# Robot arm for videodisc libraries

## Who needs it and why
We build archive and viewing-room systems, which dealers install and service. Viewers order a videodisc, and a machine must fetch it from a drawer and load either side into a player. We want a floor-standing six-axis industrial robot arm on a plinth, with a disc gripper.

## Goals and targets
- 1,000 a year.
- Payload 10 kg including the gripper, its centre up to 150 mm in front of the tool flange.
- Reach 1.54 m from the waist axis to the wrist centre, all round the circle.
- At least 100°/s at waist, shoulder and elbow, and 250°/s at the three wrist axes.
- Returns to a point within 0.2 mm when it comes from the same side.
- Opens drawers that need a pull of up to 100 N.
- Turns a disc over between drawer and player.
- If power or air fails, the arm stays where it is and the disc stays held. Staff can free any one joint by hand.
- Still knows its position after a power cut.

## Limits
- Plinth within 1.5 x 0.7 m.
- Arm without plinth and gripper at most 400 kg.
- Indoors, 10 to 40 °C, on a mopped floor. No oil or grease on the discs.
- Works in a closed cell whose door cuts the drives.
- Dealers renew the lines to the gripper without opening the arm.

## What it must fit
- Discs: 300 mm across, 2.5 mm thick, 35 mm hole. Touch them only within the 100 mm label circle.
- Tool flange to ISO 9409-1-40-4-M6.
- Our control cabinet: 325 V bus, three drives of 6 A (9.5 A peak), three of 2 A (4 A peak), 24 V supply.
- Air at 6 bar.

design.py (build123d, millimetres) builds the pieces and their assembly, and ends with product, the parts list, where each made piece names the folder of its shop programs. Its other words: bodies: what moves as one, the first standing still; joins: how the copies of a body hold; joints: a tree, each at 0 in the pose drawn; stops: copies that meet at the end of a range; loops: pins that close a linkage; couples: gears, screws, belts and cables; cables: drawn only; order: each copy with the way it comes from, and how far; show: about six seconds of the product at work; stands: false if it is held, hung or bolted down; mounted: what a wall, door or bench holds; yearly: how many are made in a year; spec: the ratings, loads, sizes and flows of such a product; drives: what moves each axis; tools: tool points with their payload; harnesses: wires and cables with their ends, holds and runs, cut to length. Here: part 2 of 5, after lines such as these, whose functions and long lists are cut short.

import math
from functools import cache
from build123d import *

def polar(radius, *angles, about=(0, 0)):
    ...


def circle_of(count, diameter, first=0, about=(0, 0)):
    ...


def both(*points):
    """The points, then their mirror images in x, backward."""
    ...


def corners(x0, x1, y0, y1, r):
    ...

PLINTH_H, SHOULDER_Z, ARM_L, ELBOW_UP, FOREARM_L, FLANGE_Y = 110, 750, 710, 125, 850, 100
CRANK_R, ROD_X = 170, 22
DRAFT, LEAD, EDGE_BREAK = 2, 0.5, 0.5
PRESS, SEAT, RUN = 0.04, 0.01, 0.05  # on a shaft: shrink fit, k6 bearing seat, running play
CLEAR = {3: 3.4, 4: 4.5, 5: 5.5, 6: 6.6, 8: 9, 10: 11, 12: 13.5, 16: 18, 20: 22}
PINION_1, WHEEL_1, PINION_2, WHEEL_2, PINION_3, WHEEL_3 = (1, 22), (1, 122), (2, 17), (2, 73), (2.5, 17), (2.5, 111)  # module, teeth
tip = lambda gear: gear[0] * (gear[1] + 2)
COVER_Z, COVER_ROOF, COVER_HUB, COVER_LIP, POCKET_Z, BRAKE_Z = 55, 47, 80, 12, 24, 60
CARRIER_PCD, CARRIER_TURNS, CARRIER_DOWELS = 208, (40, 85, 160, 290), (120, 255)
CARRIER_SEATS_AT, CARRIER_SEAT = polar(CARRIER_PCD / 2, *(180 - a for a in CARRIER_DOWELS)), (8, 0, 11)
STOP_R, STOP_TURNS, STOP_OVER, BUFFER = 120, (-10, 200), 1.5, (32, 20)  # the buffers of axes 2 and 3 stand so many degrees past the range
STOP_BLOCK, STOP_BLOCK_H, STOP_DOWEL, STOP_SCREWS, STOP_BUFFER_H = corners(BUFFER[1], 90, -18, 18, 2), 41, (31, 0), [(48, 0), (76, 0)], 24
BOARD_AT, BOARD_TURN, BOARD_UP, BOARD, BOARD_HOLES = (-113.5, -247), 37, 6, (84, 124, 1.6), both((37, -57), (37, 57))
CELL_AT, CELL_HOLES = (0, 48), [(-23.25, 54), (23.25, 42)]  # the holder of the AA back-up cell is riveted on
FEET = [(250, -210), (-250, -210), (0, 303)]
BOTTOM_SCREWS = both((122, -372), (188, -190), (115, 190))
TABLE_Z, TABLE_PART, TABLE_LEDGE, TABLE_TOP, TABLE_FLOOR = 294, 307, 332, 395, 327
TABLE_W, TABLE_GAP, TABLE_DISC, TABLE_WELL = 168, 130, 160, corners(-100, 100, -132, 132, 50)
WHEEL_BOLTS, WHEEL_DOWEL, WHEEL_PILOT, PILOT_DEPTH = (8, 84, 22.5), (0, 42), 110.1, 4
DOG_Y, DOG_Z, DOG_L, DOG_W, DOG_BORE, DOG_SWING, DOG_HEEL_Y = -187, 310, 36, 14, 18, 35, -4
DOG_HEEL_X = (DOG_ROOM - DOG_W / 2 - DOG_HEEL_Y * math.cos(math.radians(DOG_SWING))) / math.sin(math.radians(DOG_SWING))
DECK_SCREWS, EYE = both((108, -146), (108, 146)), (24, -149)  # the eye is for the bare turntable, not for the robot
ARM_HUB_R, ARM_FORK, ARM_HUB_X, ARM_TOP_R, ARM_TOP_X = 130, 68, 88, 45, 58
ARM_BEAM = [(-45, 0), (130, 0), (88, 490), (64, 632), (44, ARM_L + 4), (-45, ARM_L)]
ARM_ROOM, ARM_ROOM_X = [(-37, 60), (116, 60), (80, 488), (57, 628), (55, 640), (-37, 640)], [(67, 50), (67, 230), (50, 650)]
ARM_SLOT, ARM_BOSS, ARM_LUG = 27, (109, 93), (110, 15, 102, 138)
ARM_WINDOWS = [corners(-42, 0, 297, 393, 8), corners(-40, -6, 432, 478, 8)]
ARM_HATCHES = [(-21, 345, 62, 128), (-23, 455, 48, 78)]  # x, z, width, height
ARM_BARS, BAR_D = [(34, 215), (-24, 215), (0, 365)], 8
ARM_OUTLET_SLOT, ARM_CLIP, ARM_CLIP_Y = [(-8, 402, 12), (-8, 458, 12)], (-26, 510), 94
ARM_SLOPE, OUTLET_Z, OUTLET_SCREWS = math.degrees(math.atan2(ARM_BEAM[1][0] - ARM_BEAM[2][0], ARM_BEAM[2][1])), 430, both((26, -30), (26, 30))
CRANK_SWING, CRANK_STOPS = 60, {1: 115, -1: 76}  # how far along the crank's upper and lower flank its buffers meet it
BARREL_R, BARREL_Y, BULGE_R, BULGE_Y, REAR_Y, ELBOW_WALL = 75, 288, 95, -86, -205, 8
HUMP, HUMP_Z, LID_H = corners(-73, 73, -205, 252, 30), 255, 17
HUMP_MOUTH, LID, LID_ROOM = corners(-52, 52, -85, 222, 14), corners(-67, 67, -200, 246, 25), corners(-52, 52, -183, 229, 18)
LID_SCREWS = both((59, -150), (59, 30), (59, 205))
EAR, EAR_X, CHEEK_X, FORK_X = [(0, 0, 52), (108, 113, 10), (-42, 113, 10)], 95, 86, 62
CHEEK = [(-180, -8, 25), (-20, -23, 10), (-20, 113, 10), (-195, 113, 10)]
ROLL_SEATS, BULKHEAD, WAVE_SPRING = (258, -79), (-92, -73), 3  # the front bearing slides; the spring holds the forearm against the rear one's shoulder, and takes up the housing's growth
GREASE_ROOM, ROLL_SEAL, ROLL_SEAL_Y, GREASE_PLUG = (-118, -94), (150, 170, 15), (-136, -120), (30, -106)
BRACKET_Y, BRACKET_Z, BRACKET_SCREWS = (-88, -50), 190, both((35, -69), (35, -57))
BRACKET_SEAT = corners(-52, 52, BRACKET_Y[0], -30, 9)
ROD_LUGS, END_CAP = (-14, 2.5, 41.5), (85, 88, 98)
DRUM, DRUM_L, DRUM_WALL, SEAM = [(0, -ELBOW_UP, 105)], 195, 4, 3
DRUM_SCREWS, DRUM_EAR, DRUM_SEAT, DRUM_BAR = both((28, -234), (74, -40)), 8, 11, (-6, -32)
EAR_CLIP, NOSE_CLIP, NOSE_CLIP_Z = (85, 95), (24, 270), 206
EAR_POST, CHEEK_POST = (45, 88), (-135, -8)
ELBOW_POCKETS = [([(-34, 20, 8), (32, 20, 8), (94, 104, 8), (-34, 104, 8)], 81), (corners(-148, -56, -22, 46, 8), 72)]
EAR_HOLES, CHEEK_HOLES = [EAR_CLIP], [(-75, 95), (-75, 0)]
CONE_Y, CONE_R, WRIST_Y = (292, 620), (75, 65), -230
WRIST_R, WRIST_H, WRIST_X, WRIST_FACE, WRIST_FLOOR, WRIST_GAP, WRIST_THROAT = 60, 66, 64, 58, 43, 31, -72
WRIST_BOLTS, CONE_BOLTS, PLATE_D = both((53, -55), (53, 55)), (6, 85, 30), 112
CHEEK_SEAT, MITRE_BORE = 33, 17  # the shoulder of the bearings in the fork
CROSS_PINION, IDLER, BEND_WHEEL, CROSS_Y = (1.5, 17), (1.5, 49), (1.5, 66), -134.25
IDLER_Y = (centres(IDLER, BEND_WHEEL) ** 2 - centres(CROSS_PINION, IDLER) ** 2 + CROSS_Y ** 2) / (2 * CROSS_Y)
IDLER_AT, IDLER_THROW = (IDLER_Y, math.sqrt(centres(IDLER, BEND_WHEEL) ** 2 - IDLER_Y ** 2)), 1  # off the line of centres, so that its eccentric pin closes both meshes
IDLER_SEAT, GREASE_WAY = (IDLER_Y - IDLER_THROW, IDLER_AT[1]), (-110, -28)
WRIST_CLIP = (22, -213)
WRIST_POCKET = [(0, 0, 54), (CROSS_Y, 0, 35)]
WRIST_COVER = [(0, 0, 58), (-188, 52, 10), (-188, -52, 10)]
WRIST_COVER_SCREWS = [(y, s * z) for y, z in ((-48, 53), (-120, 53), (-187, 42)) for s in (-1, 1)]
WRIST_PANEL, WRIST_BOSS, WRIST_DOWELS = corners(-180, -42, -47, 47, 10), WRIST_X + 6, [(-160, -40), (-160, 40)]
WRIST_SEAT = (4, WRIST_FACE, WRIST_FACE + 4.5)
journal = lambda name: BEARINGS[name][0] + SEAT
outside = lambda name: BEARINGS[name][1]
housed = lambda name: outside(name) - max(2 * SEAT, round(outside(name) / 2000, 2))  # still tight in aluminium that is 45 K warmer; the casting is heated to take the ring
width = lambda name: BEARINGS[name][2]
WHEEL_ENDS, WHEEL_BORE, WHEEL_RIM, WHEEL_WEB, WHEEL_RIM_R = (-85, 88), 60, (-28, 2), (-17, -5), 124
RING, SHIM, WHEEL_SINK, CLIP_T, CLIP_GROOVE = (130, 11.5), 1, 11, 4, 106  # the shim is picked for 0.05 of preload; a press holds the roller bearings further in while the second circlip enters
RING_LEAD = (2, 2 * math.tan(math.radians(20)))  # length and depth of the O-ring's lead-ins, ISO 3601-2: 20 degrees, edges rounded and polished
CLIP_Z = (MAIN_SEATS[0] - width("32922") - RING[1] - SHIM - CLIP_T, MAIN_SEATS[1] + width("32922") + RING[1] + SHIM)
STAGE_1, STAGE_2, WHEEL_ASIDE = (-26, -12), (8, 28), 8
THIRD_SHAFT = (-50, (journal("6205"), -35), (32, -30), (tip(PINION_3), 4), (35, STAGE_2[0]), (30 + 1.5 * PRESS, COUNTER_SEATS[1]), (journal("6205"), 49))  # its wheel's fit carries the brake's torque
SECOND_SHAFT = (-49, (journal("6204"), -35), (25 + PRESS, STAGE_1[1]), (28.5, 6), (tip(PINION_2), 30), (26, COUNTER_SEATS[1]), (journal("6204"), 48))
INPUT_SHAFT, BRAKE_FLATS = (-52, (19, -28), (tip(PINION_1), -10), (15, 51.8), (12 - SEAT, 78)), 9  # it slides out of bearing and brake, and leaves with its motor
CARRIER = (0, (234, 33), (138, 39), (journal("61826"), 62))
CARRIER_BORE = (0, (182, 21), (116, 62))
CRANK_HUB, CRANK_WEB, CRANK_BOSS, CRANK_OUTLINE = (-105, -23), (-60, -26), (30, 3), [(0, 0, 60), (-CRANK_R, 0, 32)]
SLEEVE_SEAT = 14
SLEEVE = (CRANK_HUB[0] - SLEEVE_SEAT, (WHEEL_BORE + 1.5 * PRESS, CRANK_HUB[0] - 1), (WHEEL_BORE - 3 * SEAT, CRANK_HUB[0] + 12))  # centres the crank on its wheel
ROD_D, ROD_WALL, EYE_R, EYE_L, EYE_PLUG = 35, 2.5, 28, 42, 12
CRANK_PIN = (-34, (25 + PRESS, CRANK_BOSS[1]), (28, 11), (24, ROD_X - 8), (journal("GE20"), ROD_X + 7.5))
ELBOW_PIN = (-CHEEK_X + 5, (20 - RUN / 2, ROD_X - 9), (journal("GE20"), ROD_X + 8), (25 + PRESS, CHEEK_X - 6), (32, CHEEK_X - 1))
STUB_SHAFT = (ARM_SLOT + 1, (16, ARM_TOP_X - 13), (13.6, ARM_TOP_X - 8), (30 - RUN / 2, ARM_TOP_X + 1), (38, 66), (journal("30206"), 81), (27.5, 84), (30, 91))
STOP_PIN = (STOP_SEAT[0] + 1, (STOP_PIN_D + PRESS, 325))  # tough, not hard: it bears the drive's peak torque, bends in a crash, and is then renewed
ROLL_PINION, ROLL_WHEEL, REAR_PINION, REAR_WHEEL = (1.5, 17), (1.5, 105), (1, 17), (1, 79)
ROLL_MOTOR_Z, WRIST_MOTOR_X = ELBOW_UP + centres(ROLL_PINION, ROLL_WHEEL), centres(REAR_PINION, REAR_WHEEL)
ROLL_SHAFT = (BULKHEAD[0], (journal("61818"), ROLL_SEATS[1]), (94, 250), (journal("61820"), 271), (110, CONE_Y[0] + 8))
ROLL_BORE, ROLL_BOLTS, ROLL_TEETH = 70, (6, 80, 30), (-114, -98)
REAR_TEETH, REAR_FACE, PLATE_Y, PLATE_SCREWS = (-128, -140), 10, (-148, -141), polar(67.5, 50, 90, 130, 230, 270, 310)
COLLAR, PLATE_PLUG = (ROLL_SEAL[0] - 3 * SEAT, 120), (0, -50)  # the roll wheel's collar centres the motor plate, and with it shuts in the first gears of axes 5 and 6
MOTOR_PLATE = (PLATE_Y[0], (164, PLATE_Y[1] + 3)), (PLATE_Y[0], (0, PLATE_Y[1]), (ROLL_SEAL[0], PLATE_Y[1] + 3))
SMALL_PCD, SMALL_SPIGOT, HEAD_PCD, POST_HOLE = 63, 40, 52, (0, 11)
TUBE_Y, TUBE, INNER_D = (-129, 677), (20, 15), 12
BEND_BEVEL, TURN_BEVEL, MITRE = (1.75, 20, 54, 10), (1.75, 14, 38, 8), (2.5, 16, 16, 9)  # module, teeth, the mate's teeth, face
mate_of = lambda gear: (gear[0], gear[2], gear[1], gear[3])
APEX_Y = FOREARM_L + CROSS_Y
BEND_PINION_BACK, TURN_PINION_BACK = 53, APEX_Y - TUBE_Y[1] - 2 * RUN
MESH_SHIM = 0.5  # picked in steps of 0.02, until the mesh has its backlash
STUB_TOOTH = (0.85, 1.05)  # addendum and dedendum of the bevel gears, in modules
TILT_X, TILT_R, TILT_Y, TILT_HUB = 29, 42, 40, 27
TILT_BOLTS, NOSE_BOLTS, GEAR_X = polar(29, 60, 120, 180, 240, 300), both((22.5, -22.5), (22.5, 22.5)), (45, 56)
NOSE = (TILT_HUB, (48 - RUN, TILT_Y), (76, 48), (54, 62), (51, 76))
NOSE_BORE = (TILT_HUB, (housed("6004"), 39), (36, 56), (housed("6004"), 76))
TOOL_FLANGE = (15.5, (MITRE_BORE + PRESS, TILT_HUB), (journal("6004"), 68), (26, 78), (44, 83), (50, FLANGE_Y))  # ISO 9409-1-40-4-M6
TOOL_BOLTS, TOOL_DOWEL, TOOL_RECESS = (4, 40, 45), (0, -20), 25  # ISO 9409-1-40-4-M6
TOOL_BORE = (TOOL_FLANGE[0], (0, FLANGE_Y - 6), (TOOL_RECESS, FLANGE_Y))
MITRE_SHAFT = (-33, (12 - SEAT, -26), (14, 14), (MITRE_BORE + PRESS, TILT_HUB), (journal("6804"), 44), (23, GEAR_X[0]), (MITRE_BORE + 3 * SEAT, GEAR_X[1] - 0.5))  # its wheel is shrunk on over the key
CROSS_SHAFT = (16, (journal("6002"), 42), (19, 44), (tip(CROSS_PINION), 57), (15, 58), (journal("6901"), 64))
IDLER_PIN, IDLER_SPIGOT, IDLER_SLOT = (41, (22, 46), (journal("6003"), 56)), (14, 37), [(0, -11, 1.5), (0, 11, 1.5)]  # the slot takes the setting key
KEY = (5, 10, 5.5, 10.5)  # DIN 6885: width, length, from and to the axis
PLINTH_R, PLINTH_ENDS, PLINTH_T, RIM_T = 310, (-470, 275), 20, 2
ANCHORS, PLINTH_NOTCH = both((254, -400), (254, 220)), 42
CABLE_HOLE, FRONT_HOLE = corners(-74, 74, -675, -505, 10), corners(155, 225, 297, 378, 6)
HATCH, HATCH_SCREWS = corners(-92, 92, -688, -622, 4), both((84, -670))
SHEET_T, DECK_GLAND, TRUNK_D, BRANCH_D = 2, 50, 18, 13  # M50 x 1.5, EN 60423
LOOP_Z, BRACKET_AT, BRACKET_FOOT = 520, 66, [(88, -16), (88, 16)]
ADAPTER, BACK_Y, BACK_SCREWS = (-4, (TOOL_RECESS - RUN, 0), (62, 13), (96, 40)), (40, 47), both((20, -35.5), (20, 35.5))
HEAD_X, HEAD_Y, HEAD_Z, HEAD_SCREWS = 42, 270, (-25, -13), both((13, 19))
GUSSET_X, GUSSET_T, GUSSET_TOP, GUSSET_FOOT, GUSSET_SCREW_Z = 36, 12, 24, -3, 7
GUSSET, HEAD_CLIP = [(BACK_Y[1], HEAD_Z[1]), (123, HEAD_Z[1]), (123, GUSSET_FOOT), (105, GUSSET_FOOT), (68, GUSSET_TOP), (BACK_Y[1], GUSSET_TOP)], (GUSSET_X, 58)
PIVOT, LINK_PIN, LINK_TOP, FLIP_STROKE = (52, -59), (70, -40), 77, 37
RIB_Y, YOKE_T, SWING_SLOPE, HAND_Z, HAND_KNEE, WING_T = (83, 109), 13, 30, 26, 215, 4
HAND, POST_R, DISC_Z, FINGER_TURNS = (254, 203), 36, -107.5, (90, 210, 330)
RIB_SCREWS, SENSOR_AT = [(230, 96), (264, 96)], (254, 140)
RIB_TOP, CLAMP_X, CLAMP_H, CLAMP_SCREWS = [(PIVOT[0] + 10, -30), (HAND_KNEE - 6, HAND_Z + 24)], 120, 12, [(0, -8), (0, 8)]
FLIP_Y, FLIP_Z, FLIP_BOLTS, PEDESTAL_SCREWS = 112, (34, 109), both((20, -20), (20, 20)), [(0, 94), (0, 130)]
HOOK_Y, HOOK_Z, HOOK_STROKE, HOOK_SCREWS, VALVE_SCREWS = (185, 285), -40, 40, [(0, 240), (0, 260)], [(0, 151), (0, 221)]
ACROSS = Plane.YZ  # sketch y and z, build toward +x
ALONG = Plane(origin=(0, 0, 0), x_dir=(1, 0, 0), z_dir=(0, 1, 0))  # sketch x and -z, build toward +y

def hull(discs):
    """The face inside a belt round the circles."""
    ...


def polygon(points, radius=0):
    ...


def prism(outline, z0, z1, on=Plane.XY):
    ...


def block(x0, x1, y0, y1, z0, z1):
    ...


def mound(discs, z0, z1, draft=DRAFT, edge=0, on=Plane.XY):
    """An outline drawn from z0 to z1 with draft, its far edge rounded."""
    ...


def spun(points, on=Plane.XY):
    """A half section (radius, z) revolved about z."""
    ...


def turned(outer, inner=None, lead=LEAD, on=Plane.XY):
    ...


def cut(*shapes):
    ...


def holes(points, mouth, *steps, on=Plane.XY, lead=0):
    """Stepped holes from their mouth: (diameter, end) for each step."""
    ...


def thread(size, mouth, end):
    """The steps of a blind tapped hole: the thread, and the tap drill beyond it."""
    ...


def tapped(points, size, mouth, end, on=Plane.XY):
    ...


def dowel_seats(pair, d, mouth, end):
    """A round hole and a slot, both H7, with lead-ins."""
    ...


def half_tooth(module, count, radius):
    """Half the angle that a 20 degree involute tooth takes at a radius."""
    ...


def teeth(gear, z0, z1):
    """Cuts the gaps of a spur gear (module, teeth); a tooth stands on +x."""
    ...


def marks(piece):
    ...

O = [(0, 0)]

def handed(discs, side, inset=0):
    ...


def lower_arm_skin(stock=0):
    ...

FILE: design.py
def crank_stop(side):
    """The seat of a buffer of axis 3 in the lower arm; z points at the crank's flank."""
    (_, _, hub), (_, _, boss) = CRANK_OUTLINE
    turn = side * (90 + math.degrees(math.asin((hub - boss) / CRANK_R)) - CRANK_SWING - STOP_OVER)
    return Plane(Rot(turn, 0, 0) * Pos(sum(CRANK_WEB) / 2, hub + BUFFER[1], side * CRANK_STOPS[side]) * Rot(90, 0, 0))


OUTLET = Plane(Pos(ARM_OUTLET_SLOT[0][0], ARM_BEAM[1][0], 0) * Rot(ARM_SLOPE, 0, 0) * Pos(0, 0, OUTLET_Z) * ALONG.location)  # on the arm's front; its y points down


@cache
def lower_arm_room(stock=0):
    with BuildPart() as beam:
        add(prism(polygon(ARM_ROOM), -100, 100, ACROSS))
        add(prism(polygon(both(*ARM_ROOM_X)), -140, 140, Plane.XZ), mode=Mode.INTERSECT)
    with BuildPart() as room:
        add(prism([(0, 0, ARM_HUB_R - 12)], -ARM_FORK, ARM_FORK, ACROSS))
        add(prism(polygon([(0, 0), (-30, 60), (-30, 190), (-150, 190), (-150, -150), (-10, -150)]), -ARM_FORK, ARM_FORK, ACROSS))  # crank and rod swing here
        add(block(30, ARM_FORK, -150, 150, -150, 100))  # and the harness here
        add(beam.part)
        add([crank_stop(side).location * block(-19, 19, -19, 19, 0, 2 * BUFFER[1]) for side in CRANK_STOPS])
        cut(*(crank_stop(side).location * block(-26, 19, -19, 19, -26, 0) for side in CRANK_STOPS))
        add(prism(polygon([(-65, 575), (0, 575), (30, 625), (85, 625), (85, 775), (-65, 775)]), -ARM_SLOT, ARM_SLOT, ACROSS))
        add([prism(window, 30, 65, Plane.XZ) for window in ARM_WINDOWS])
        add([prism([(0, 0, 75)], -ARM_BOSS[1] - stock, 0, ACROSS), prism(ARM_OUTLET_SLOT, -110, -70, Plane.XZ)])
    return room.part


def hatch_screws(x, z, wide, high):
    return [(x, z + s * (high / 2 - 8)) for s in (-1, 1)]


def make_lower_arm():
    with BuildPart() as arm:
        add(lower_arm_skin())
        cut(lower_arm_room())
        holes(O, ARM_BOSS[0], (WHEEL_PILOT, ARM_BOSS[0] - PILOT_DEPTH), (60, ARM_FORK - 1), on=ACROSS, lead=LEAD)
        holes(circle_of(*WHEEL_BOLTS), ARM_BOSS[0], (10, ARM_FORK - 1), on=ACROSS)
        holes([WHEEL_DOWEL], ARM_BOSS[0] - PILOT_DEPTH, (8, ARM_BOSS[0] - PILOT_DEPTH - 11), on=ACROSS, lead=LEAD)
        holes(O, -ARM_BOSS[1], (housed("61826"), -72), (158, -ARM_FORK + 1), on=ACROSS, lead=1)
        holes(ARM_BARS, -ARM_HUB_X, (BAR_D, ARM_HUB_X), on=ACROSS)
        for s in (1, -1):
            holes([(0, ARM_L)], s * (ARM_TOP_X + 1), (30, s * (ARM_TOP_X - 9)), (16, s * (ARM_SLOT - 1)), on=ACROSS, lead=LEAD)
            holes(ARM_BARS, s * ARM_HUB_X, (16, s * 75), on=ACROSS)
            tapped(O, 8, 0, -12, crank_stop(s))
        holes(OUTLET_SCREWS, 0, (4, -13), on=OUTLET)
        marks("lower_arm")
        holes([p for hatch in ARM_HATCHES for p in hatch_screws(*hatch)], 46, (5, 36), on=Plane.XZ)
        tapped([ARM_CLIP], 6, -ARM_CLIP_Y, -ARM_CLIP_Y + 12, Plane.XZ)
    return arm.part


AXIS_4 = [(0, -ELBOW_UP)]  # as ALONG sees it


def flanks(outline, half):
    """A side outline of the elbow housing; the core forms its two faces, without draft."""
    with BuildPart() as body:
        add(prism(outline, -half, half, ACROSS))
        fillet([e for f in body.faces() if abs(f.normal_at().X) > 0.9 for e in f.edges()], 5)
    return body.part


@cache
def elbow_housing_skin(stock=0):
    with BuildPart() as skin:
        add([prism([(*AXIS_4[0], BARREL_R)], BULGE_Y - 10, BARREL_Y + stock, ALONG), mound([(*AXIS_4[0], BULGE_R)], REAR_Y - 6, BULGE_Y, 0, 10, ALONG)])
        add(mound([(x, y - 6 * (y < 0), r) for x, y, r in HUMP], ELBOW_UP, HUMP_Z + stock, 1.5))
        add([flanks(EAR, EAR_X), flanks([(y - 6 * (y < -100), z, r) for y, z, r in CHEEK], CHEEK_X)])
        add(mound([(*NOSE_CLIP, 11)], 180, NOSE_CLIP_Z + stock, 5))
        split(bisect_by=ALONG.offset(REAR_Y - stock), keep=Keep.TOP)
    return skin.part


@cache
def elbow_housing_room():
    rear = REAR_Y - 4
    with BuildPart() as fork:
        add(block(-FORK_X, FORK_X, rear, 135, -70, 60))
        cut(prism([(*AXIS_4[0], BULGE_R)], REAR_Y - 9, BULKHEAD[1], ALONG), prism([(*AXIS_4[0], BARREL_R)], 125, 140, ALONG))
        lug = [(-CRANK_R, 0, 21), (-CRANK_R, 50, 21), (REAR_Y - 9, 50, 21), (REAR_Y - 9, -12, 21)]
        cut(prism(lug, *ROD_LUGS[:2], ACROSS), prism(lug, ROD_LUGS[2], FORK_X + 1, ACROSS), block(-FORK_X - 1, ROD_LUGS[0] + 1, REAR_Y - 9, REAR_Y + 8, -33, 16))
    with BuildPart() as room:
        add([prism([(*AXIS_4[0], BARREL_R - ELBOW_WALL)], BULKHEAD[1], 250, ALONG), prism([(*AXIS_4[0], BULGE_R - ELBOW_WALL)], rear, BULKHEAD[0] - 2, ALONG)])
        add([prism([(*AXIS_4[0], 56)], 240, BARREL_Y + 4, ALONG), prism([(*AXIS_4[0], 51)], -100, 0, ALONG)])
        add([mound(corners(-64, 64, BULKHEAD[1], 242, 22), ELBOW_UP, HUMP_Z - 14, 1.5, 6), mound(corners(-62, 62, REAR_Y + 12, -40, 20), BRACKET_Z, HUMP_Z - 15, 1.5, 6)])
        add([prism(HUMP_MOUTH, HUMP_Z - 30, HUMP_Z + 4), prism(corners(-58, 58, BULKHEAD[1], 125, 10), 40, ELBOW_UP), fork.part])
        bosses = [prism([(*p, r)], -EAR_X, EAR_X, ACROSS) for p, r in ((O[0], 44), (EAR_POST, 9), (CHEEK_POST, 9), (EAR_CLIP, 11), (CHEEK_HOLES[1], 11))]
        add([prism([(0, 0, 24)], -86, 86, ACROSS), *(prism(outline, s * (FORK_X - 5), s * floor, ACROSS) - bosses for outline, floor in ELBOW_POCKETS for s in (1, -1))])
        add(prism(corners(-56, -15, -62, -17, 8), rear, -150, ALONG))  # the way of the wrist motors' cables
        cut(block(-BULGE_R, BULGE_R, GREASE_ROOM[0] - 7, GREASE_ROOM[0], ELBOW_UP, HUMP_Z), prism([(*AXIS_4[0], BULGE_R - 1)], ROLL_SEAL_Y[0], GREASE_ROOM[0], ALONG))  # the grease room's rear wall
        cut(block(-70, 70, GREASE_ROOM[1], BRACKET_Y[0] + 3, BRACKET_Z - 5, HUMP_Z), block(-70, 70, BULKHEAD[0], BRACKET_Y[1] - 1, BRACKET_Z - 14, BRACKET_Z + 3))  # its front wall, and the bracket's ledge
        add([prism([(*AXIS_4[0], 79)], ROLL_SEAL_Y[0], GREASE_ROOM[0], ALONG), prism([(0, -ROLL_MOTOR_Z, 17)], GREASE_ROOM[1], BRACKET_Y[0] + 3, ALONG)])
    return room.part


def make_elbow_housing():
    with BuildPart() as housing:
        add(elbow_housing_skin())
        cut(elbow_housing_room())
        chamfer(housing.faces().sort_by(Axis.Y)[-1].outer_wire().edges(), SEAM)
        holes(AXIS_4, BARREL_Y, (outside("61820"), ROLL_SEATS[0] - WAVE_SPRING), (116, 248), on=ALONG, lead=1)
        holes(AXIS_4, ROLL_SEAL_Y[0], (ROLL_SEAL[1], ROLL_SEAL_Y[1]), (164, GREASE_ROOM[0]), on=ALONG)
        cut(prism(BRACKET_SEAT, BRACKET_Z, HUMP_Z))
        holes([GREASE_PLUG], HUMP_Z, (10, HUMP_Z - 16))
        marks("elbow_housing")
        holes(AXIS_4, BULKHEAD[0] - 2, (housed("61818"), ROLL_SEATS[1]), (108, BULKHEAD[1] + 1), on=ALONG, lead=1)
        for s in (1, -1):
            holes(O, s * EAR_X, (END_CAP[0], s * END_CAP[1]), (housed("30206"), s * 66), (54, s * 60), on=ACROSS)
            holes(EAR_HOLES, s * EAR_X, (20, s * (EAR_X - 2)), *thread(6, s * EAR_X, s * (EAR_X - 15)), on=ACROSS)
            holes(CHEEK_HOLES, s * CHEEK_X, (20, s * (CHEEK_X - 4)), *thread(6, s * CHEEK_X, s * (CHEEK_X - 16)), on=ACROSS)
        holes([(-CRANK_R, 0)], CHEEK_X, (34, CHEEK_X - 6), (25, ROD_X), on=ACROSS)
        holes([(-CRANK_R, 0)], -CHEEK_X, (34, -CHEEK_X + 6), (20, ROD_X), on=ACROSS)
        tapped(LID_SCREWS, 5, HUMP_Z, HUMP_Z - 10)
        holes(BRACKET_SCREWS, BRACKET_Z, (6, BRACKET_Z - 14))
        tapped([NOSE_CLIP], 6, NOSE_CLIP_Z, NOSE_CLIP_Z - 12)
        tapped(DRUM_SCREWS, 5, REAR_Y, REAR_Y + 9.5, ALONG)
        holes([EAR_POST, CHEEK_POST], -EAR_X, (6, -55), on=ACROSS)
        holes([DRUM_BAR], REAR_Y, (6, REAR_Y + 11), on=ALONG)
    return housing.part


@cache
def elbow_lid_skin(stock=0):
    with BuildPart() as skin:
        add(mound(LID, 0, LID_H, 30, 8))
        if stock:
            add(mound(LID, 0, -stock))
    return skin.part


def elbow_lid_room():
    return mound(LID_ROOM, -4, LID_H - 5, 10, 4)


def make_elbow_lid():
    with BuildPart() as lid:
        add(elbow_lid_skin())
        cut(elbow_lid_room())
        holes(LID_SCREWS, LID_H, (11, 4), (CLEAR[5], 0))
    return lid.part


@cache
def drum_skin(stock=0):
    ears = [[(x, y, 8), (x * 0.8, y - (y + ELBOW_UP) * 0.2, 12)] for x, y in DRUM_SCREWS]
    with BuildPart() as skin:
        add([mound(DRUM, 0, -DRUM_L, 1, 12), *(mound(ear, 0, -DRUM_EAR) for ear in ears)])
        if stock:
            add([mound(outline, 0, stock) for outline in (DRUM, *ears)])
            add([mound([(*p, DRUM_SEAT / 2)], -DRUM_EAR, -DRUM_EAR - stock, 5) for p in DRUM_SCREWS])  # milled off, so that the screws' heads bear on cut seats
    return skin.part


def drum_room():
    lips = joined(*(prism(handed(corners(FORK_X + 4, 110, -215, -35, 1), s), -6, 5) for s in (1, -1)), less=[rod(2 * BULGE_R - 8, -6, 5, AXIS_4[0])])  # they shut the mouth beside the housing's bulge
    return mound(handed(DRUM, 1, DRUM_WALL), 4, DRUM_WALL - DRUM_L, 1, 8) - lips


def make_motor_drum():
    with BuildPart() as drum:
        add(drum_skin())
        cut(drum_room())
        holes(DRUM_SCREWS, 0, (CLEAR[5], -DRUM_EAR))
    return drum.part


CONE_L = CONE_Y[1] - CONE_Y[0]
WRIST_SECTION = corners(-WRIST_X, WRIST_X, -WRIST_H, WRIST_H, 8)


@cache
def forearm_skin(stock=0):
    with BuildPart() as skin:
        add(spun([(0, -stock), (CONE_R[0], -stock), (CONE_R[0], 12), (CONE_R[1] - 2, CONE_L - 6), (0, CONE_L - 6)]))
        add(prism(WRIST_SECTION, CONE_L - 12, CONE_L + stock))
    return skin.part


def forearm_room(stock=0):
    return spun([(0, -stock), (32, -stock), (32, 22), (63, 22), (68, 27), (57, CONE_L - 26), (51, CONE_L - 18), (51, CONE_L + stock), (0, CONE_L + stock)])


def make_forearm():
    with BuildPart() as forearm:
        add(forearm_skin())
        cut(forearm_room())
        chamfer(forearm.faces().sort_by(Axis.Z)[0].outer_wire().edges(), SEAM)
        marks("forearm")
        holes(O, 0, (110.05, 8), lead=LEAD)
        holes(O, CONE_L, (PLATE_D, CONE_L - 8), lead=LEAD)
        holes(circle_of(*CONE_BOLTS), 8, (CLEAR[6], 23))
        holes(WRIST_BOLTS, CONE_L, (CLEAR[6], CONE_L - 12))
    return forearm.part


@cache
def wrist_fork_skin(stock=0):
    outline = [(0, 0, WRIST_R + 1), (WRIST_Y + 12, WRIST_H - 11, 10), (WRIST_Y + 12, 11 - WRIST_H, 10)]
    with BuildPart() as skin:
        add([mound(outline, 0, s * (WRIST_FACE + stock), 1, on=ACROSS) for s in (1, -1)])
        add(prism(WRIST_SECTION, WRIST_Y - stock, WRIST_Y + 30, ALONG))
        for s in (1, -1):
            for pocket in (WRIST_POCKET, [(IDLER_Y, s * IDLER_AT[1], tip(IDLER) / 2 + 3)]):
                cut(mound(pocket, s * (WRIST_FACE + 4), s * WRIST_FLOOR, 2, 1.5, ACROSS))
    return skin.part


def wrist_fork_rooms(stock=0):
    """The gap of the fork, and the room of the bevel gears."""
    bevel_room = prism(corners(-27, 27, -49, 49, 6), WRIST_Y - stock, WRIST_THROAT - 10, ALONG) + prism(corners(-48, 48, -36, 36, 8), WRIST_Y - stock, CROSS_Y - 44, ALONG)
    return [prism(corners(-WRIST_GAP, WRIST_GAP, WRIST_THROAT, 85, 4), -85, 85), bevel_room]


def make_wrist_fork():
    with BuildPart() as fork:
        add(wrist_fork_skin())
        cut(*wrist_fork_rooms())
        holes(O, WRIST_Y, (PLATE_D, WRIST_Y + 8), on=ALONG, lead=LEAD)
        tapped([WRIST_CLIP], 6, WRIST_H, WRIST_H - 11)
        marks("wrist_fork")
        tapped(WRIST_BOLTS, 6, WRIST_Y, WRIST_Y + 15, ALONG)
        for s in (1, -1):
            holes(O, s * WRIST_FLOOR, (housed("61814"), s * CHEEK_SEAT), (84, s * 30), on=ACROSS, lead=LEAD)
            holes([(CROSS_Y, 0)], s * WRIST_FLOOR, (housed("6002"), s * CHEEK_SEAT), (27, s * 26), on=ACROSS, lead=LEAD)
            holes([(IDLER_SEAT[0], s * IDLER_SEAT[1])], s * WRIST_FLOOR, (25, s * IDLER_PIN[0]), (IDLER_SPIGOT[0], s * IDLER_SPIGOT[1]), (6, s * 26), on=ACROSS)
            holes([(GREASE_WAY[0], s * GREASE_WAY[1])], s * WRIST_FLOOR, (8, s * 26), on=ACROSS)
            holes(WRIST_DOWELS, s * WRIST_FACE, (4, s * (WRIST_FACE - 6.5)), on=ACROSS)
            tapped(WRIST_COVER_SCREWS, 4, s * WRIST_FACE, s * (WRIST_FACE - 10), ACROSS)
    return fork.part


def make_wrist_cover():
    with BuildPart() as cover:
        add(prism(WRIST_COVER, WRIST_FACE, WRIST_X))
        chamfer(cover.faces().sort_by(Axis.Z)[-1].edges(), 2)
        add([prism(WRIST_PANEL, WRIST_X, WRIST_X + 2), prism([(0, 0, 21)], WRIST_X, WRIST_BOSS), prism([(CROSS_Y, 0, 14)], WRIST_X, WRIST_BOSS)])
        holes([(CROSS_Y, 0)], WRIST_FACE, (outside("6901"), WRIST_FACE + 6.1), (20, WRIST_FACE + 7), lead=LEAD)
        holes(O, WRIST_FACE, (28, WRIST_FACE + 5), (10, WRIST_BOSS - 1), (28, WRIST_BOSS))
        dowel_seats(WRIST_DOWELS, *WRIST_SEAT)
        holes(WRIST_COVER_SCREWS, WRIST_X, (8.5, WRIST_X - 2.5), (CLEAR[4], WRIST_FACE))
    return cover.part


# ---------------------------------------------------------------- gears and shafts of axes 1 to 3
def wheel_section(stock=0):
    """The output wheel's half section; its web stays as forged."""
    (z0, z1), (w0, w1), r, top = WHEEL_RIM, WHEEL_WEB, journal("32922") / 2, tip(WHEEL_3) / 2
    web = [(r + 5, z0 + 4), (r + 6, w0 - 4), (r + 14, w0), (WHEEL_RIM_R - 8, w0), (WHEEL_RIM_R - 3, w0 - 4), (WHEEL_RIM_R + 0.3 * stock, z0 - stock)]
    back = [(WHEEL_RIM_R + stock, z1 + stock), (WHEEL_RIM_R - 5, w1), (r + 26, w1), (r + 8, z1 + 1), (r + 3, z1 + 7)]
    if stock:
        return web, back
    seat, bore, floor = WHEEL_BORE / 2, WHEEL_BORE / 2 - 1.5, WHEEL_ENDS[0] + SLEEVE_SEAT
    long, deep = RING_LEAD

    def journal_end(end, flank, s):
        """From the shaft's end inward: a lead-in, the groove of a DIN 471 110 x 4 clip, which bears on the outer flank, and a lead-in out of the groove."""
        free = flank - s * (CLIP_T + 0.15)
        return [(r - deep, end), (r, end - s * long), (r, flank), (CLIP_GROOVE / 2, flank), (CLIP_GROOVE / 2, free), (r - deep, free), (r, free - s * long)]

    return [(seat + 1, WHEEL_ENDS[0]), *journal_end(WHEEL_ENDS[0], CLIP_Z[0], -1), (r, web[0][1]), *web, (top, z0), (top, z1), *back, (r, back[-1][1]),
            *journal_end(WHEEL_ENDS[1], CLIP_Z[1] + CLIP_T, 1)[::-1], (bore + 2, WHEEL_ENDS[1]), (bore, WHEEL_ENDS[1] - 2), (bore, floor), (seat, floor), (seat, WHEEL_ENDS[0] + 1)]


def make_output_wheel():
    with BuildPart() as wheel:
        add(spun(wheel_section()))
        holes(circle_of(*WHEEL_BOLTS), WHEEL_ENDS[1], (17, WHEEL_ENDS[1] - WHEEL_SINK), (CLEAR[10], WHEEL_ENDS[0] + WHEEL_SINK), (17, WHEEL_ENDS[0]))
        for end in WHEEL_ENDS:
            holes([WHEEL_DOWEL], end, (8, end - math.copysign(11, end)), lead=LEAD)
        teeth(WHEEL_3, *WHEEL_RIM)
    return wheel.part


def geared(form, gear, bore=None):
    """A turned form with teeth on its largest step."""
    ends = [form[0], *(end for _, end in form[1:])]
    step = [d for d, _ in form[1:]].index(tip(gear))
    with BuildPart() as part:
        add(turned(form, bore, min(LEAD, gear[0] * 0.3)))
        teeth(gear, ends[step], ends[step + 1])
    return part.part


def lathed(outer, inner=None, lead=LEAD):
    with BuildPart() as part:
        add(turned(outer, inner, lead))
    return part.part


def make_third_pinion_shaft():
    return geared(THIRD_SHAFT, PINION_3)


def make_second_pinion_shaft():
    return geared(SECOND_SHAFT, PINION_2)


def make_input_shaft():
    top = INPUT_SHAFT[-1][1]
    with BuildPart() as shaft:
        add(geared(INPUT_SHAFT, PINION_1, (INPUT_SHAFT[0], (14 - 2 * SEAT, -31), (0, top))))
        cut(*(Rot(0, 0, turn) * block(-7, 7, BRAKE_FLATS / 2, 7, BRAKE_Z + 1, top) for turn in (0, 180)))
    return shaft.part


def make_first_wheel():
    return geared((STAGE_1[0] - 6, (45, STAGE_1[0]), (tip(WHEEL_1), STAGE_1[1])), WHEEL_1, 25)


def make_second_wheel():
    return geared((STAGE_2[0], (tip(WHEEL_2), STAGE_2[1])), WHEEL_2, 30)


def make_running_ring():
    with BuildPart() as ring:
        add(turned((0, (122, 2), (RING[0], RING[1])), 110 + RUN))
        cut(turned((4, (114, 7.5)), 100, 0))  # for an O-ring of 2.5
    return ring.part


def make_stop_block():
    with BuildPart() as stop:
        add(prism(STOP_BLOCK, 0, STOP_BLOCK_H))
        holes([STOP_DOWEL], 0, (12, 15), lead=LEAD)
        holes(STOP_SCREWS, STOP_BLOCK_H, (17, STOP_BLOCK_H - 17), (CLEAR[10], 0))
        tapped([(0, STOP_BUFFER_H)], 8, BUFFER[1], BUFFER[1] + 12, ACROSS)
    return stop.part


def make_stop_pin():
    return lathed(STOP_PIN, lead=1)


def make_stop_dog():
    with BuildPart() as dog:
        heels = both((DOG_HEEL_X, DOG_HEEL_Y, DOG_W / 2))
        add([prism(outline, 0, DOG_W - 4 * RUN) for outline in ([(0, 0, DOG_W / 2), (0, -DOG_L, DOG_W / 2)], [heels[0], (0, 0, 15), heels[1]])])
        fillet([e for e in dog.edges().filter_by(Axis.Z) if abs(e.center().X) < DOG_W and -DOG_W < e.center().Y < DOG_HEEL_Y], 10)
        holes(O, 0, (DOG_BORE, DOG_W))
    return dog.part


# ---------------------------------------------------------------- carrier, crank, rod and elbow
def make_bearing_carrier():
    with BuildPart() as carrier:
        add(turned(CARRIER, CARRIER_BORE, 1))
        holes(polar(CARRIER_PCD / 2, *(180 - a for a in CARRIER_TURNS)), CARRIER[1][1], (15, 23), (CLEAR[8], 0))
        dowel_seats(CARRIER_SEATS_AT, *CARRIER_SEAT)
    return carrier.part


@cache
def crank_skin(stock=0):
    middle = sum(CRANK_WEB) / 2
    with BuildPart() as skin:
        add([mound(CRANK_OUTLINE, middle, z, edge=3) for z in CRANK_WEB])
        add([mound([(0, 0, 55.5)], middle, CRANK_HUB[0] - stock, 1), mound([(0, 0, 54)], middle, CRANK_HUB[1], 1, 2), mound([(-CRANK_R, 0, CRANK_BOSS[0] - 2)], middle, CRANK_BOSS[1] + stock)])
    return skin.part


def make_crank():
    with BuildPart() as crank:
        add(crank_skin())
        holes(O, CRANK_HUB[0], (WHEEL_BORE, CRANK_HUB[1]), lead=1)
        tapped(circle_of(*WHEEL_BOLTS), 10, CRANK_HUB[0], CRANK_HUB[0] + 22)
        holes([WHEEL_DOWEL], CRANK_HUB[0], (8, CRANK_HUB[0] + 11), lead=LEAD)
        holes([(-CRANK_R, 0)], CRANK_BOSS[1], (25, CRANK_WEB[0]), lead=LEAD)
    return crank.part


def make_rod_tube():
    return lathed((EYE_L, (ROD_D, ARM_L - EYE_L)), ROD_D - 2 * ROD_WALL, 0)


def make_rod_eye():
    with BuildPart() as eye:
        add([prism([(0, 0, EYE_R)], -ROD_D / 2, ROD_D / 2), block(-ROD_D / 2, ROD_D / 2, 0, EYE_L, -ROD_D / 2, ROD_D / 2)])
        fillet([e for e in eye.edges().filter_by(Axis.Z) if 10 < e.center().Y < EYE_R], 12)
        add(prism([(0, 0, ROD_D / 2 - ROD_WALL - 0.15)], EYE_L, EYE_L + EYE_PLUG, ALONG))
        holes(O, ROD_D / 2, (housed("GE20"), 2 - width("GE20") / 2), (31, -ROD_D / 2), lead=LEAD)
    return eye.part


def make_centring_sleeve():
    return lathed(SLEEVE, 50)


def make_crank_pin():
    with BuildPart() as pin:
        add(turned(CRANK_PIN))
        tapped(O, 8, CRANK_PIN[-1][1], CRANK_PIN[-1][1] - 16)
    return pin.part

def make_elbow_pin():
    return lathed(ELBOW_PIN)


def make_rod_spacer():
    return lathed((CRANK_BOSS[1], (24, ROD_X - width("GE20") / 2)), 20.2)


def make_stub_shaft():
    with BuildPart() as stub:
        add(turned(STUB_SHAFT))
        holes(circle_of(2, 18, 90), STUB_SHAFT[-1][1], (5, STUB_SHAFT[-1][1] - 7))  # for a pin spanner
    return stub.part


def make_tie_bar():
    return lathed((-76, (BAR_D + PRESS, 76)))


# ---------------------------------------------------------------- roll axis and wrist drives
def make_roll_shaft():
    with BuildPart() as shaft:
        add(turned(ROLL_SHAFT, (ROLL_SHAFT[0], (ROLL_BORE + 1, ROLL_SHAFT[0] + 5), (ROLL_BORE, ROLL_SHAFT[-1][1]))))
        tapped(circle_of(*ROLL_BOLTS), 5, ROLL_SHAFT[0], ROLL_SHAFT[0] + 11)
        tapped(circle_of(*CONE_BOLTS), 6, ROLL_SHAFT[-1][1], ROLL_SHAFT[-1][1] - 13)
    return shaft.part


def make_roll_wheel():
    (y0, y1), face, rear = ROLL_TEETH, ROLL_SHAFT[0], PLATE_Y[1]
    with BuildPart() as wheel:
        add(geared((rear, (COLLAR[0], y0), (tip(ROLL_WHEEL), y1), (97, face), (ROLL_BORE + 1 - RUN, face + 4)), ROLL_WHEEL, (rear, (COLLAR[1], y0), (housed("6004"), y0 + 12), (36, face + 4))))
        holes(circle_of(*ROLL_BOLTS), y0, (10, y0 + 6), (CLEAR[5], face))
        tapped(PLATE_SCREWS, 5, rear, rear + 10.5)
    return wheel.part


def make_roll_pinion():
    (y0, y1), seat, end = ROLL_TEETH, BRACKET_Y[0], BRACKET_Y[1] - 6
    return geared((y0 - 1, (tip(ROLL_PINION), y1 + 1), (21.5, seat), (journal("61904"), end)), ROLL_PINION, (y0 - 1, (0, end - 22), (14 - 2 * SEAT, end)))


def make_roll_motor_bracket():
    high, (y0, y1) = ROLL_MOTOR_Z - BRACKET_Z - MESH_SHIM, BRACKET_Y
    with BuildPart() as bracket:
        add(block(-43, 43, -25, high, y0, y1))
        holes(O, y1, (SMALL_SPIGOT, y1 - 4), lead=LEAD)
        holes(O, y0, (housed("61904"), y0 + width("61904")), (32, y1), lead=LEAD)
        holes(circle_of(4, HEAD_PCD, 45), y0, (9.5, y0 + 6), (CLEAR[5], y1))
        holes(BRACKET_SCREWS, 25, (CLEAR[6], -high), on=Plane.XZ)
    return bracket.part


def make_bracket_shim():
    return flat(corners(-43, 43, BRACKET_Y[0] + 1, BRACKET_Y[1] - 1, 2), (BRACKET_SCREWS, CLEAR[6]), thickness=MESH_SHIM)


def make_motor_plate():
    with BuildPart() as plate:
        add(turned(*MOTOR_PLATE))
        for at in both((WRIST_MOTOR_X, 0)):
            holes([at], PLATE_Y[0], (SMALL_SPIGOT, PLATE_Y[0] + 3), (21, PLATE_Y[1]), lead=LEAD)
            holes(circle_of(4, SMALL_PCD, 45, at), PLATE_Y[0], (4, PLATE_Y[1] + 3))
        holes(PLATE_SCREWS, PLATE_Y[0], (CLEAR[5], PLATE_Y[1]))
        holes([POST_HOLE], PLATE_Y[0], (6, PLATE_Y[1]))
        holes([PLATE_PLUG], PLATE_Y[0], (10, PLATE_Y[1]))
    return plate.part


def make_rear_pinion():
    return geared((0, (tip(REAR_PINION), REAR_FACE)), REAR_PINION, 9 - SEAT)


def make_bend_rear_wheel():
    return geared((REAR_TEETH[0], (tip(REAR_WHEEL), REAR_TEETH[0] + REAR_FACE), (26, ROLL_TEETH[0])), REAR_WHEEL, TUBE[0] + SEAT - PRESS)


def make_turn_rear_wheel():
    return geared((REAR_TEETH[1], (tip(REAR_WHEEL), REAR_TEETH[1] + REAR_FACE), (18, TUBE_Y[0] - 0.1)), REAR_WHEEL, 10)


def make_bearing_plate():
    return lathed((CONE_Y[1] - 8, (PLATE_D - RUN, CONE_Y[1] + 8)), (CONE_Y[1] - 8, (36, CONE_Y[1] - 4), (housed("6004"), CONE_Y[1] + 8)))


def make_drive_tube():
    y0, y1 = TUBE_Y
    return lathed((y0, (journal("6004"), y1)), (y0, (16, y0 + 12), (TUBE[1], y1 - 12), (16, y1)), 0.3)


def make_drive_shaft():
    return lathed((REAR_TEETH[1], (10 + 3 * SEAT, TUBE_Y[0] - 0.1), (INNER_D - RUN - PRESS, APEX_Y - TURN_PINION_BACK), (10 + 3 * SEAT, APEX_Y - 26)), lead=0.3)  # the presses round its bushes close them by 0.04


def bevel_point(gear, across, up):
    """A point on the back cone of a bevel gear whose apex is the origin: across the gap on +x, and up from the pitch cone."""
    module, count, mate, _ = gear
    cone = math.atan2(count, mate)
    return Vector(module * count / 2 + up * math.cos(cone), across, module * mate / 2 - up * math.sin(cone))


def bevel_flank(gear):
    """One flank of a gap on the back cone, (across, up), from the root to over the tip."""
    module, count, mate, _ = gear
    virtual = count / math.cos(math.atan2(count, mate))
    pitch = module * virtual / 2
    root, top = pitch - STUB_TOOTH[1] * module, pitch + STUB_TOOTH[0] * module + 0.1
    foot, points = max(root, pitch * math.cos(math.radians(20))), []
    for share in (0, 0.5, 1):
        r = foot + (top - foot) * share
        turn = math.pi / virtual - half_tooth(module, virtual, r)
        points.append((r * math.sin(turn), r * math.cos(turn) - pitch))
    return ([(points[0][0], root - pitch)] if foot > root + 0.1 else []) + points


def bevel_rim(gear):
    """(radius, z) of the front face's edge, then of the tip's two ends; but for a pinion's, the front is dished down to the root."""
    module, count, mate, face = gear
    toe = 1 - 2 * face / (module * math.hypot(count, mate))
    points = [bevel_point(gear, 0, up * module) * share for up, share in ((-STUB_TOOTH[1] - 0.2, toe), (STUB_TOOTH[0], toe), (STUB_TOOTH[0], 1))]
    return [(p.X, p.Z) for p in points[count < mate:]]


def bevel_span(gear):
    """Where a gap begins and ends, as shares of the way from the apex to the back cone."""
    root, rim = bevel_point(gear, 0, -STUB_TOOTH[1] * gear[0]), bevel_rim(gear)
    return rim[0][1] / root.Z - 0.04, (rim[-1][0] / root.X if gear[1] > gear[2] else 1) + 0.01


def bevel_gear(gear, back, hub, bore):
    """back: where the toothed disc ends; hub: (diameter, end). A pinion's teeth end on the back cone."""
    rim, flank = bevel_rim(gear), bevel_flank(gear)
    heel = rim[-1][0] - (back - rim[-1][1]) * gear[2] / gear[1] * (gear[1] <= gear[2])
    flank.append((flank[-1][0], flank[-1][1] + 1.5))

    def gap_at(share):
        sides = [[bevel_point(gear, s * a, up) * share for a, up in flank] for s in (1, -1)]
        edges = [Edge.make_three_point_arc(*side[-4:-1]) for side in sides] + [Edge.make_line(*side[-2:]) for side in sides]
        edges += [Edge.make_line(*side[:2]) for side in sides if len(side) > 4]
        return Wire(edges + [Edge.make_line(sides[0][k], sides[1][k]) for k in (0, -1)])

    gap = Solid.make_loft([gap_at(share) for share in bevel_span(gear)], True)
    with BuildPart() as part:
        add(spun([(bore / 2, rim[0][1]), *rim, (heel, back), (hub[0] / 2, back), (hub[0] / 2, hub[1]), (bore / 2 + LEAD, hub[1]), (bore / 2, hub[1] - LEAD)]))
        cut(*(Rot(0, 0, (k + 0.5) * 360 / gear[1]) * gap for k in range(gear[1])))
    return part.part


def make_bend_bevel_pinion():
    return bevel_gear(BEND_BEVEL, 48, (28, BEND_PINION_BACK), TUBE[0] + SEAT - PRESS)


def make_pinion_spacer():
    return lathed((CONE_Y[1] + 8, (26, APEX_Y - BEND_PINION_BACK)), TUBE[0] + 0.2)  # faced to suit, to put the pinions' apex on the cross shafts


def make_bend_bevel_wheel():
    return bevel_gear(mate_of(BEND_BEVEL), 24, (24, CHEEK_SEAT - MESH_SHIM), journal("6002") - PRESS)


def make_turn_bevel_pinion():
    return bevel_gear(TURN_BEVEL, 34, (18, TURN_PINION_BACK), 10)


def make_turn_bevel_wheel():
    return bevel_gear(mate_of(TURN_BEVEL), 19, (24, CHEEK_SEAT - MESH_SHIM), journal("6002") - PRESS)


def make_mitre_gear():
    return bevel_gear(MITRE, 22.5, (32, TILT_HUB - MESH_SHIM), MITRE_BORE)


def make_cross_shaft():
    return geared(CROSS_SHAFT, CROSS_PINION)


def make_idler():
    return geared((GEAR_X[0], (tip(IDLER), GEAR_X[1])), IDLER, (GEAR_X[0], (30, IDLER_PIN[1][1]), (housed("6003"), GEAR_X[1])))


def make_idler_pin():
    off, foot, top = [(-IDLER_THROW, 0)], IDLER_SPIGOT[1] + 0.5, IDLER_PIN[-1][1]
    with BuildPart() as pin:
        add(turned((foot, *IDLER_PIN[1:])))
        cut(Pos(*off[0]) * turned((foot, (30, IDLER_PIN[0])), IDLER_SPIGOT[0] - 3 * SEAT, 0))
        holes(off, top, (10.5, top - 9), (CLEAR[6], IDLER_SPIGOT[1]))
        cut(prism(IDLER_SLOT, top - 2.5, top))
    return pin.part


def make_bend_wheel():
    with BuildPart() as wheel:
        add(geared((TILT_HUB, (journal("61814"), WRIST_FLOOR), (76, GEAR_X[0]), (tip(BEND_WHEEL), GEAR_X[1])), BEND_WHEEL, (TILT_HUB, (housed("6901"), TILT_HUB + width("6901")), (20, GEAR_X[1]))))
        holes(TILT_BOLTS, GEAR_X[1], (9.5, 47), (CLEAR[5], TILT_HUB))
    return wheel.part


def make_turn_wheel():
    with BuildPart() as wheel:
        add(geared((GEAR_X[0], (tip(BEND_WHEEL), GEAR_X[1])), BEND_WHEEL, MITRE_BORE))
        cut(block(0, KEY[3] + 0.3, -KEY[0] / 2, KEY[0] / 2, *GEAR_X))
    return wheel.part


def key_outline():
    """The keyway runs out at the shaft's end."""
    end = MITRE_SHAFT[-1][1]
    return [(0, z, KEY[0] / 2) for z in (end - KEY[1] + KEY[0] / 2, end + KEY[0])]


def make_mitre_shaft():
    with BuildPart() as shaft:
        add(turned(MITRE_SHAFT))
        cut(prism(key_outline(), KEY[2], KEY[3], ACROSS))
        tapped(O, 5, MITRE_SHAFT[-1][1], MITRE_SHAFT[-1][1] - 11)
    return shaft.part


def make_trunnion():
    with BuildPart() as trunnion:
        add(turned((TILT_HUB, (journal("61814"), WRIST_FLOOR), (76, 44.5)), (TILT_HUB, (housed("6804") + SEAT, 34), (28, 37), (housed("6804") + SEAT, 44.5))))  # K7 for the thin rings
        holes(TILT_BOLTS, 44.5, (9.5, 38), (CLEAR[5], TILT_HUB))
    return trunnion.part


def make_tilt_body():
    with BuildPart() as body:
        add(prism([(0, 0, TILT_R - 3), (TILT_Y - 3, 3 - 31, 3), (TILT_Y - 3, 31 - 3, 3)], -TILT_X, TILT_X))
        for s in (1, -1):
            holes(O, s * TILT_X, (70 + RUN, s * TILT_HUB))
            tapped(TILT_BOLTS, 5, s * TILT_HUB, s * (TILT_HUB - 12))
        holes(O, TILT_HUB, (45, 0), (20, -TILT_HUB))
        holes(O, TILT_Y, (48, TILT_HUB - 1), (44.5, -23), (10, -TILT_R), on=ACROSS, lead=LEAD)
        marks("tilt_body")
        tapped(NOSE_BOLTS, 4, TILT_Y, TILT_Y - 10, ACROSS)
    return body.part


def make_wrist_nose():
    with BuildPart() as nose:
        add(turned(NOSE, NOSE_BORE))
        add(block(-TILT_X, TILT_X, -TILT_X, TILT_X, 0, FLANGE_Y), mode=Mode.INTERSECT)
        holes(NOSE_BOLTS, NOSE[2][1], (CLEAR[4], TILT_Y))
        marks("wrist_nose")
    return nose.part


def make_tool_flange():
    with BuildPart() as flange:
        add(turned(TOOL_FLANGE, TOOL_BORE))
        tapped(circle_of(*TOOL_BOLTS), 6, FLANGE_Y, FLANGE_Y - 11)
        holes([TOOL_DOWEL], FLANGE_Y, (6, FLANGE_Y - 7))
        tapped(O, 5, TOOL_FLANGE[0], TOOL_FLANGE[0] + 11)
        marks("tool_flange")
    return flange.part


# ---------------------------------------------------------------- plinth and sheet pieces
def plinth_outline():
    return (hull([(0, y, PLINTH_R) for y in PLINTH_ENDS]) - hull([(0, PLINTH_ENDS[0] - PLINTH_R, PLINTH_NOTCH)])).face()


def make_plinth_plate():
    with BuildPart() as plate:
        add(prism(plinth_outline(), 0, PLINTH_T))
        cut(*(prism(outline, 0, PLINTH_T) for outline in (CABLE_HOLE, FRONT_HOLE)))
        chamfer([e for f in plate.faces().filter_by(Plane.XY) for e in f.edges()], EDGE_BREAK)
        holes(FEET, PLINTH_T, (20, 0))
        holes(ANCHORS, PLINTH_T, (CLEAR[16], 0))
        tapped(HATCH_SCREWS, 5, PLINTH_T, PLINTH_T - 10)
    return plate.part


def make_plinth_leg():
    return lathed((0, (60, PLINTH_H - PLINTH_T)), 44, 0)


def make_plinth_rim():
    """Half of the skirt: a strip rolled to a U."""
    r, leg = PLINTH_R - 2, (PLINTH_ENDS[1] - PLINTH_ENDS[0]) / 2 - 0.5
    with BuildPart() as rim:
        add(prism([(0, 0, r), (0, -2 * leg, r)], 0, PLINTH_H - PLINTH_T))
        cut(prism([(0, 0, r - RIM_T), (0, -2 * leg, r - RIM_T)], 0, PLINTH_H))
        split(bisect_by=ALONG.offset(-leg), keep=Keep.TOP)
    return rim.part


def flat(outline, *drilled, thickness=SHEET_T):
    with BuildPart() as sheet:
        add(prism(outline, 0, thickness))
        for points, d in drilled:
            holes(points, 0, (d, thickness))
    return sheet.part


def make_plinth_hatch():
    return flat(HATCH, (HATCH_SCREWS, CLEAR[5]))


def make_bottom_plate():
    outline = both((28, -395), (84, -360), (112, -312), (114, -384), (171, -384), (199, -262), (199, -64), (275, -64), (275, 42), (60, 272), (30, 256))
    return flat(polygon(outline), (BOTTOM_SCREWS, CLEAR[5]))


def make_deck():
    return flat(corners(1 - TABLE_GAP, TABLE_GAP - 1, 3 - TABLE_W, TABLE_W - 3, 22), (DECK_SCREWS + BRACKET_FOOT, CLEAR[5]), ([EYE], CLEAR[10]), (O, DECK_GLAND + 0.5))


def make_cable_bracket():
    high = LOOP_Z + 14 - TABLE_TOP - SHEET_T
    with BuildPart() as bracket:
        add(prism(polygon([(0, 0), (34, 0), (34, SHEET_T), (SHEET_T, SHEET_T), (SHEET_T, high), (0, high)]), -25, 25, Plane.XZ))
        fillet(bracket.edges().filter_by(Axis.Y).sort_by_distance((0, 0, 0))[0], 2 * SHEET_T)
        fillet(bracket.edges().filter_by(Axis.Y).sort_by_distance((SHEET_T, 0, SHEET_T))[0], SHEET_T)
        holes([(s * 9, high - 14) for s in (-1, 1)], 0, (7, SHEET_T), on=ACROSS)
        holes([(x - BRACKET_AT, y) for x, y in BRACKET_FOOT], 0, (CLEAR[5], SHEET_T))
    return bracket.part


def arm_hatch(x, z, wide, high):
    return flat(corners(-wide / 2, wide / 2, -high / 2, high / 2, 8), (hatch_screws(0, 0, wide, high), CLEAR[5]))


def make_lower_hatch():
    return arm_hatch(*ARM_HATCHES[0])


def make_upper_hatch():
    return arm_hatch(*ARM_HATCHES[1])


def make_measurement_board():
    return flat(corners(-BOARD[0] / 2, BOARD[0] / 2, -BOARD[1] / 2, BOARD[1] / 2, 2), (BOARD_HOLES, 3.2), (CELL_HOLES, 2.6), thickness=BOARD[2])


# ---------------------------------------------------------------- gripper; pieces drawn on FRONT have x to the right and y up
FRONT = Plane.XZ
GUSSET_SCREWS = both((GUSSET_X, -GUSSET_SCREW_Z))


def make_gripper_adapter():
    with BuildPart() as adapter:
        add(turned(ADAPTER, (ADAPTER[0], (16, 9), (53, 18), (64, BACK_Y[0]))))
        holes(circle_of(*TOOL_BOLTS), 9, (CLEAR[6], 0))
        holes([TOOL_DOWEL], 9, (6, 0))
        tapped(BACK_SCREWS, 5, BACK_Y[0], BACK_Y[0] - 12)
        holes(GUSSET_SCREWS, BACK_Y[0], (12, BACK_Y[0] - 6))
    return adapter.part


def make_back_plate():
    with BuildPart() as plate:
        add(prism([(0, 0, ADAPTER[-1][0] / 2)], *BACK_Y))
        holes(BACK_SCREWS + HEAD_SCREWS + GUSSET_SCREWS, BACK_Y[1], (CLEAR[5], BACK_Y[0]))
    return plate.part


YOKE_Y = (RIB_Y[0] - 0.1 - YOKE_T / 2, RIB_Y[1] + 0.1 + YOKE_T / 2)
YOKE_SCREWS = [(s * GUSSET_X, y) for y in YOKE_Y for s in (1, -1)]


def make_head_plate():
    with BuildPart() as plate:
        add(block(-HEAD_X, HEAD_X, BACK_Y[1], HEAD_Y, *HEAD_Z))
        holes(YOKE_SCREWS + PEDESTAL_SCREWS + HOOK_SCREWS, HEAD_Z[1], (CLEAR[5], HEAD_Z[0]))
        holes(VALVE_SCREWS, HEAD_Z[1], (5, HEAD_Z[0]))
        tapped(HEAD_SCREWS, 5, BACK_Y[1], BACK_Y[1] + 15, ALONG)
    return plate.part


def make_gusset():
    """Drawn on ACROSS."""
    with BuildPart() as gusset:
        add(prism(polygon(GUSSET), -GUSSET_T / 2, GUSSET_T / 2))
        fillet(gusset.edges().filter_by(Axis.Z).sort_by_distance((*GUSSET[3], 0))[0], 8)
        holes([(y, 0) for y in YOKE_Y], GUSSET_TOP, (9, GUSSET_FOOT), (CLEAR[5], HEAD_Z[1]), on=ALONG)
        tapped([(HEAD_CLIP[1], 0)], 6, GUSSET_TOP, GUSSET_TOP - 9.5, ALONG)
        tapped([(GUSSET_SCREW_Z, 0)], 5, BACK_Y[1], BACK_Y[1] + 15, ACROSS)
    return gusset.part


def make_pivot_yoke():
    x, z = PIVOT
    with BuildPart() as yoke:
        add(prism(polygon(both((x - 10, HEAD_Z[0] - 9), (x - 10, z - 10), (x + 10, z - 10), (x + 10, HEAD_Z[0])), 6), -YOKE_T / 2, YOKE_T / 2))
        holes(both(PIVOT), YOKE_T / 2, (6, -YOKE_T / 2))
        holes(both((YOKE_SCREWS[0][0], 0)), HEAD_Z[0], (5, HEAD_Z[0] - 11), on=ALONG)
    return yoke.part


def on_wing(x):
    """The height of the sloping wing's top at x."""
    return HAND_Z - (HAND_KNEE - x) * math.tan(math.radians(SWING_SLOPE))


RIB_SLOPE = math.atan2(RIB_TOP[1][1] - RIB_TOP[0][1], RIB_TOP[1][0] - RIB_TOP[0][0])
CLAMP_ON = Plane(Pos(CLAMP_X, RIB_TOP[0][1] + (CLAMP_X - RIB_TOP[0][0]) * math.tan(RIB_SLOPE)) * Rot(0, 0, math.degrees(RIB_SLOPE)) * ALONG.location)


def make_band_clamp():
    with BuildPart() as clamp:
        add(prism(corners(-8, 8, -13, 13, 1), 0, CLAMP_H))
        holes(CLAMP_SCREWS, CLAMP_H, (8, CLAMP_H - 4), (CLEAR[4], 0))
    return clamp.part


def make_swing_arm():
    x, z = PIVOT
    half = (RIB_Y[1] - RIB_Y[0]) / 2
    with BuildPart() as arm:
        add(prism(polygon([(x - 9, z - 9), (x + 2, z - 9), (x + 14, on_wing(x + 14) + 1), (HAND_KNEE - 1.7, HAND_Z), (276, HAND_Z), (276, HAND_Z + 24), *RIB_TOP[::-1], (x - 9, z + 8)], 5.5), -half, half))
        holes([PIVOT], half, (6 + RUN, -half))
        holes([LINK_PIN], half, (5, -half))
        tapped([(x, 0) for x, _ in RIB_SCREWS], 5, HAND_Z, HAND_Z + 14, ALONG)
        tapped(CLAMP_SCREWS, 4, 0, -10, CLAMP_ON)
    return arm.part


def hand_turns(side):
    return [a + 180 * (side < 0) for a in FINGER_TURNS]


WING_Y, WING_ROOT, WING_END, WING_VENTS = (72, 148), 150, 296, [(25 + 25 * k, y) for y in (130, 90) for k in range(5)]


def wing_holes(side):
    return [(polar(POST_R, *hand_turns(side), about=HAND) + RIB_SCREWS, CLEAR[5]), (circle_of(2, 28, 45, HAND), CLEAR[4]), ([HAND], 10), ([SENSOR_AT], 12.2)]
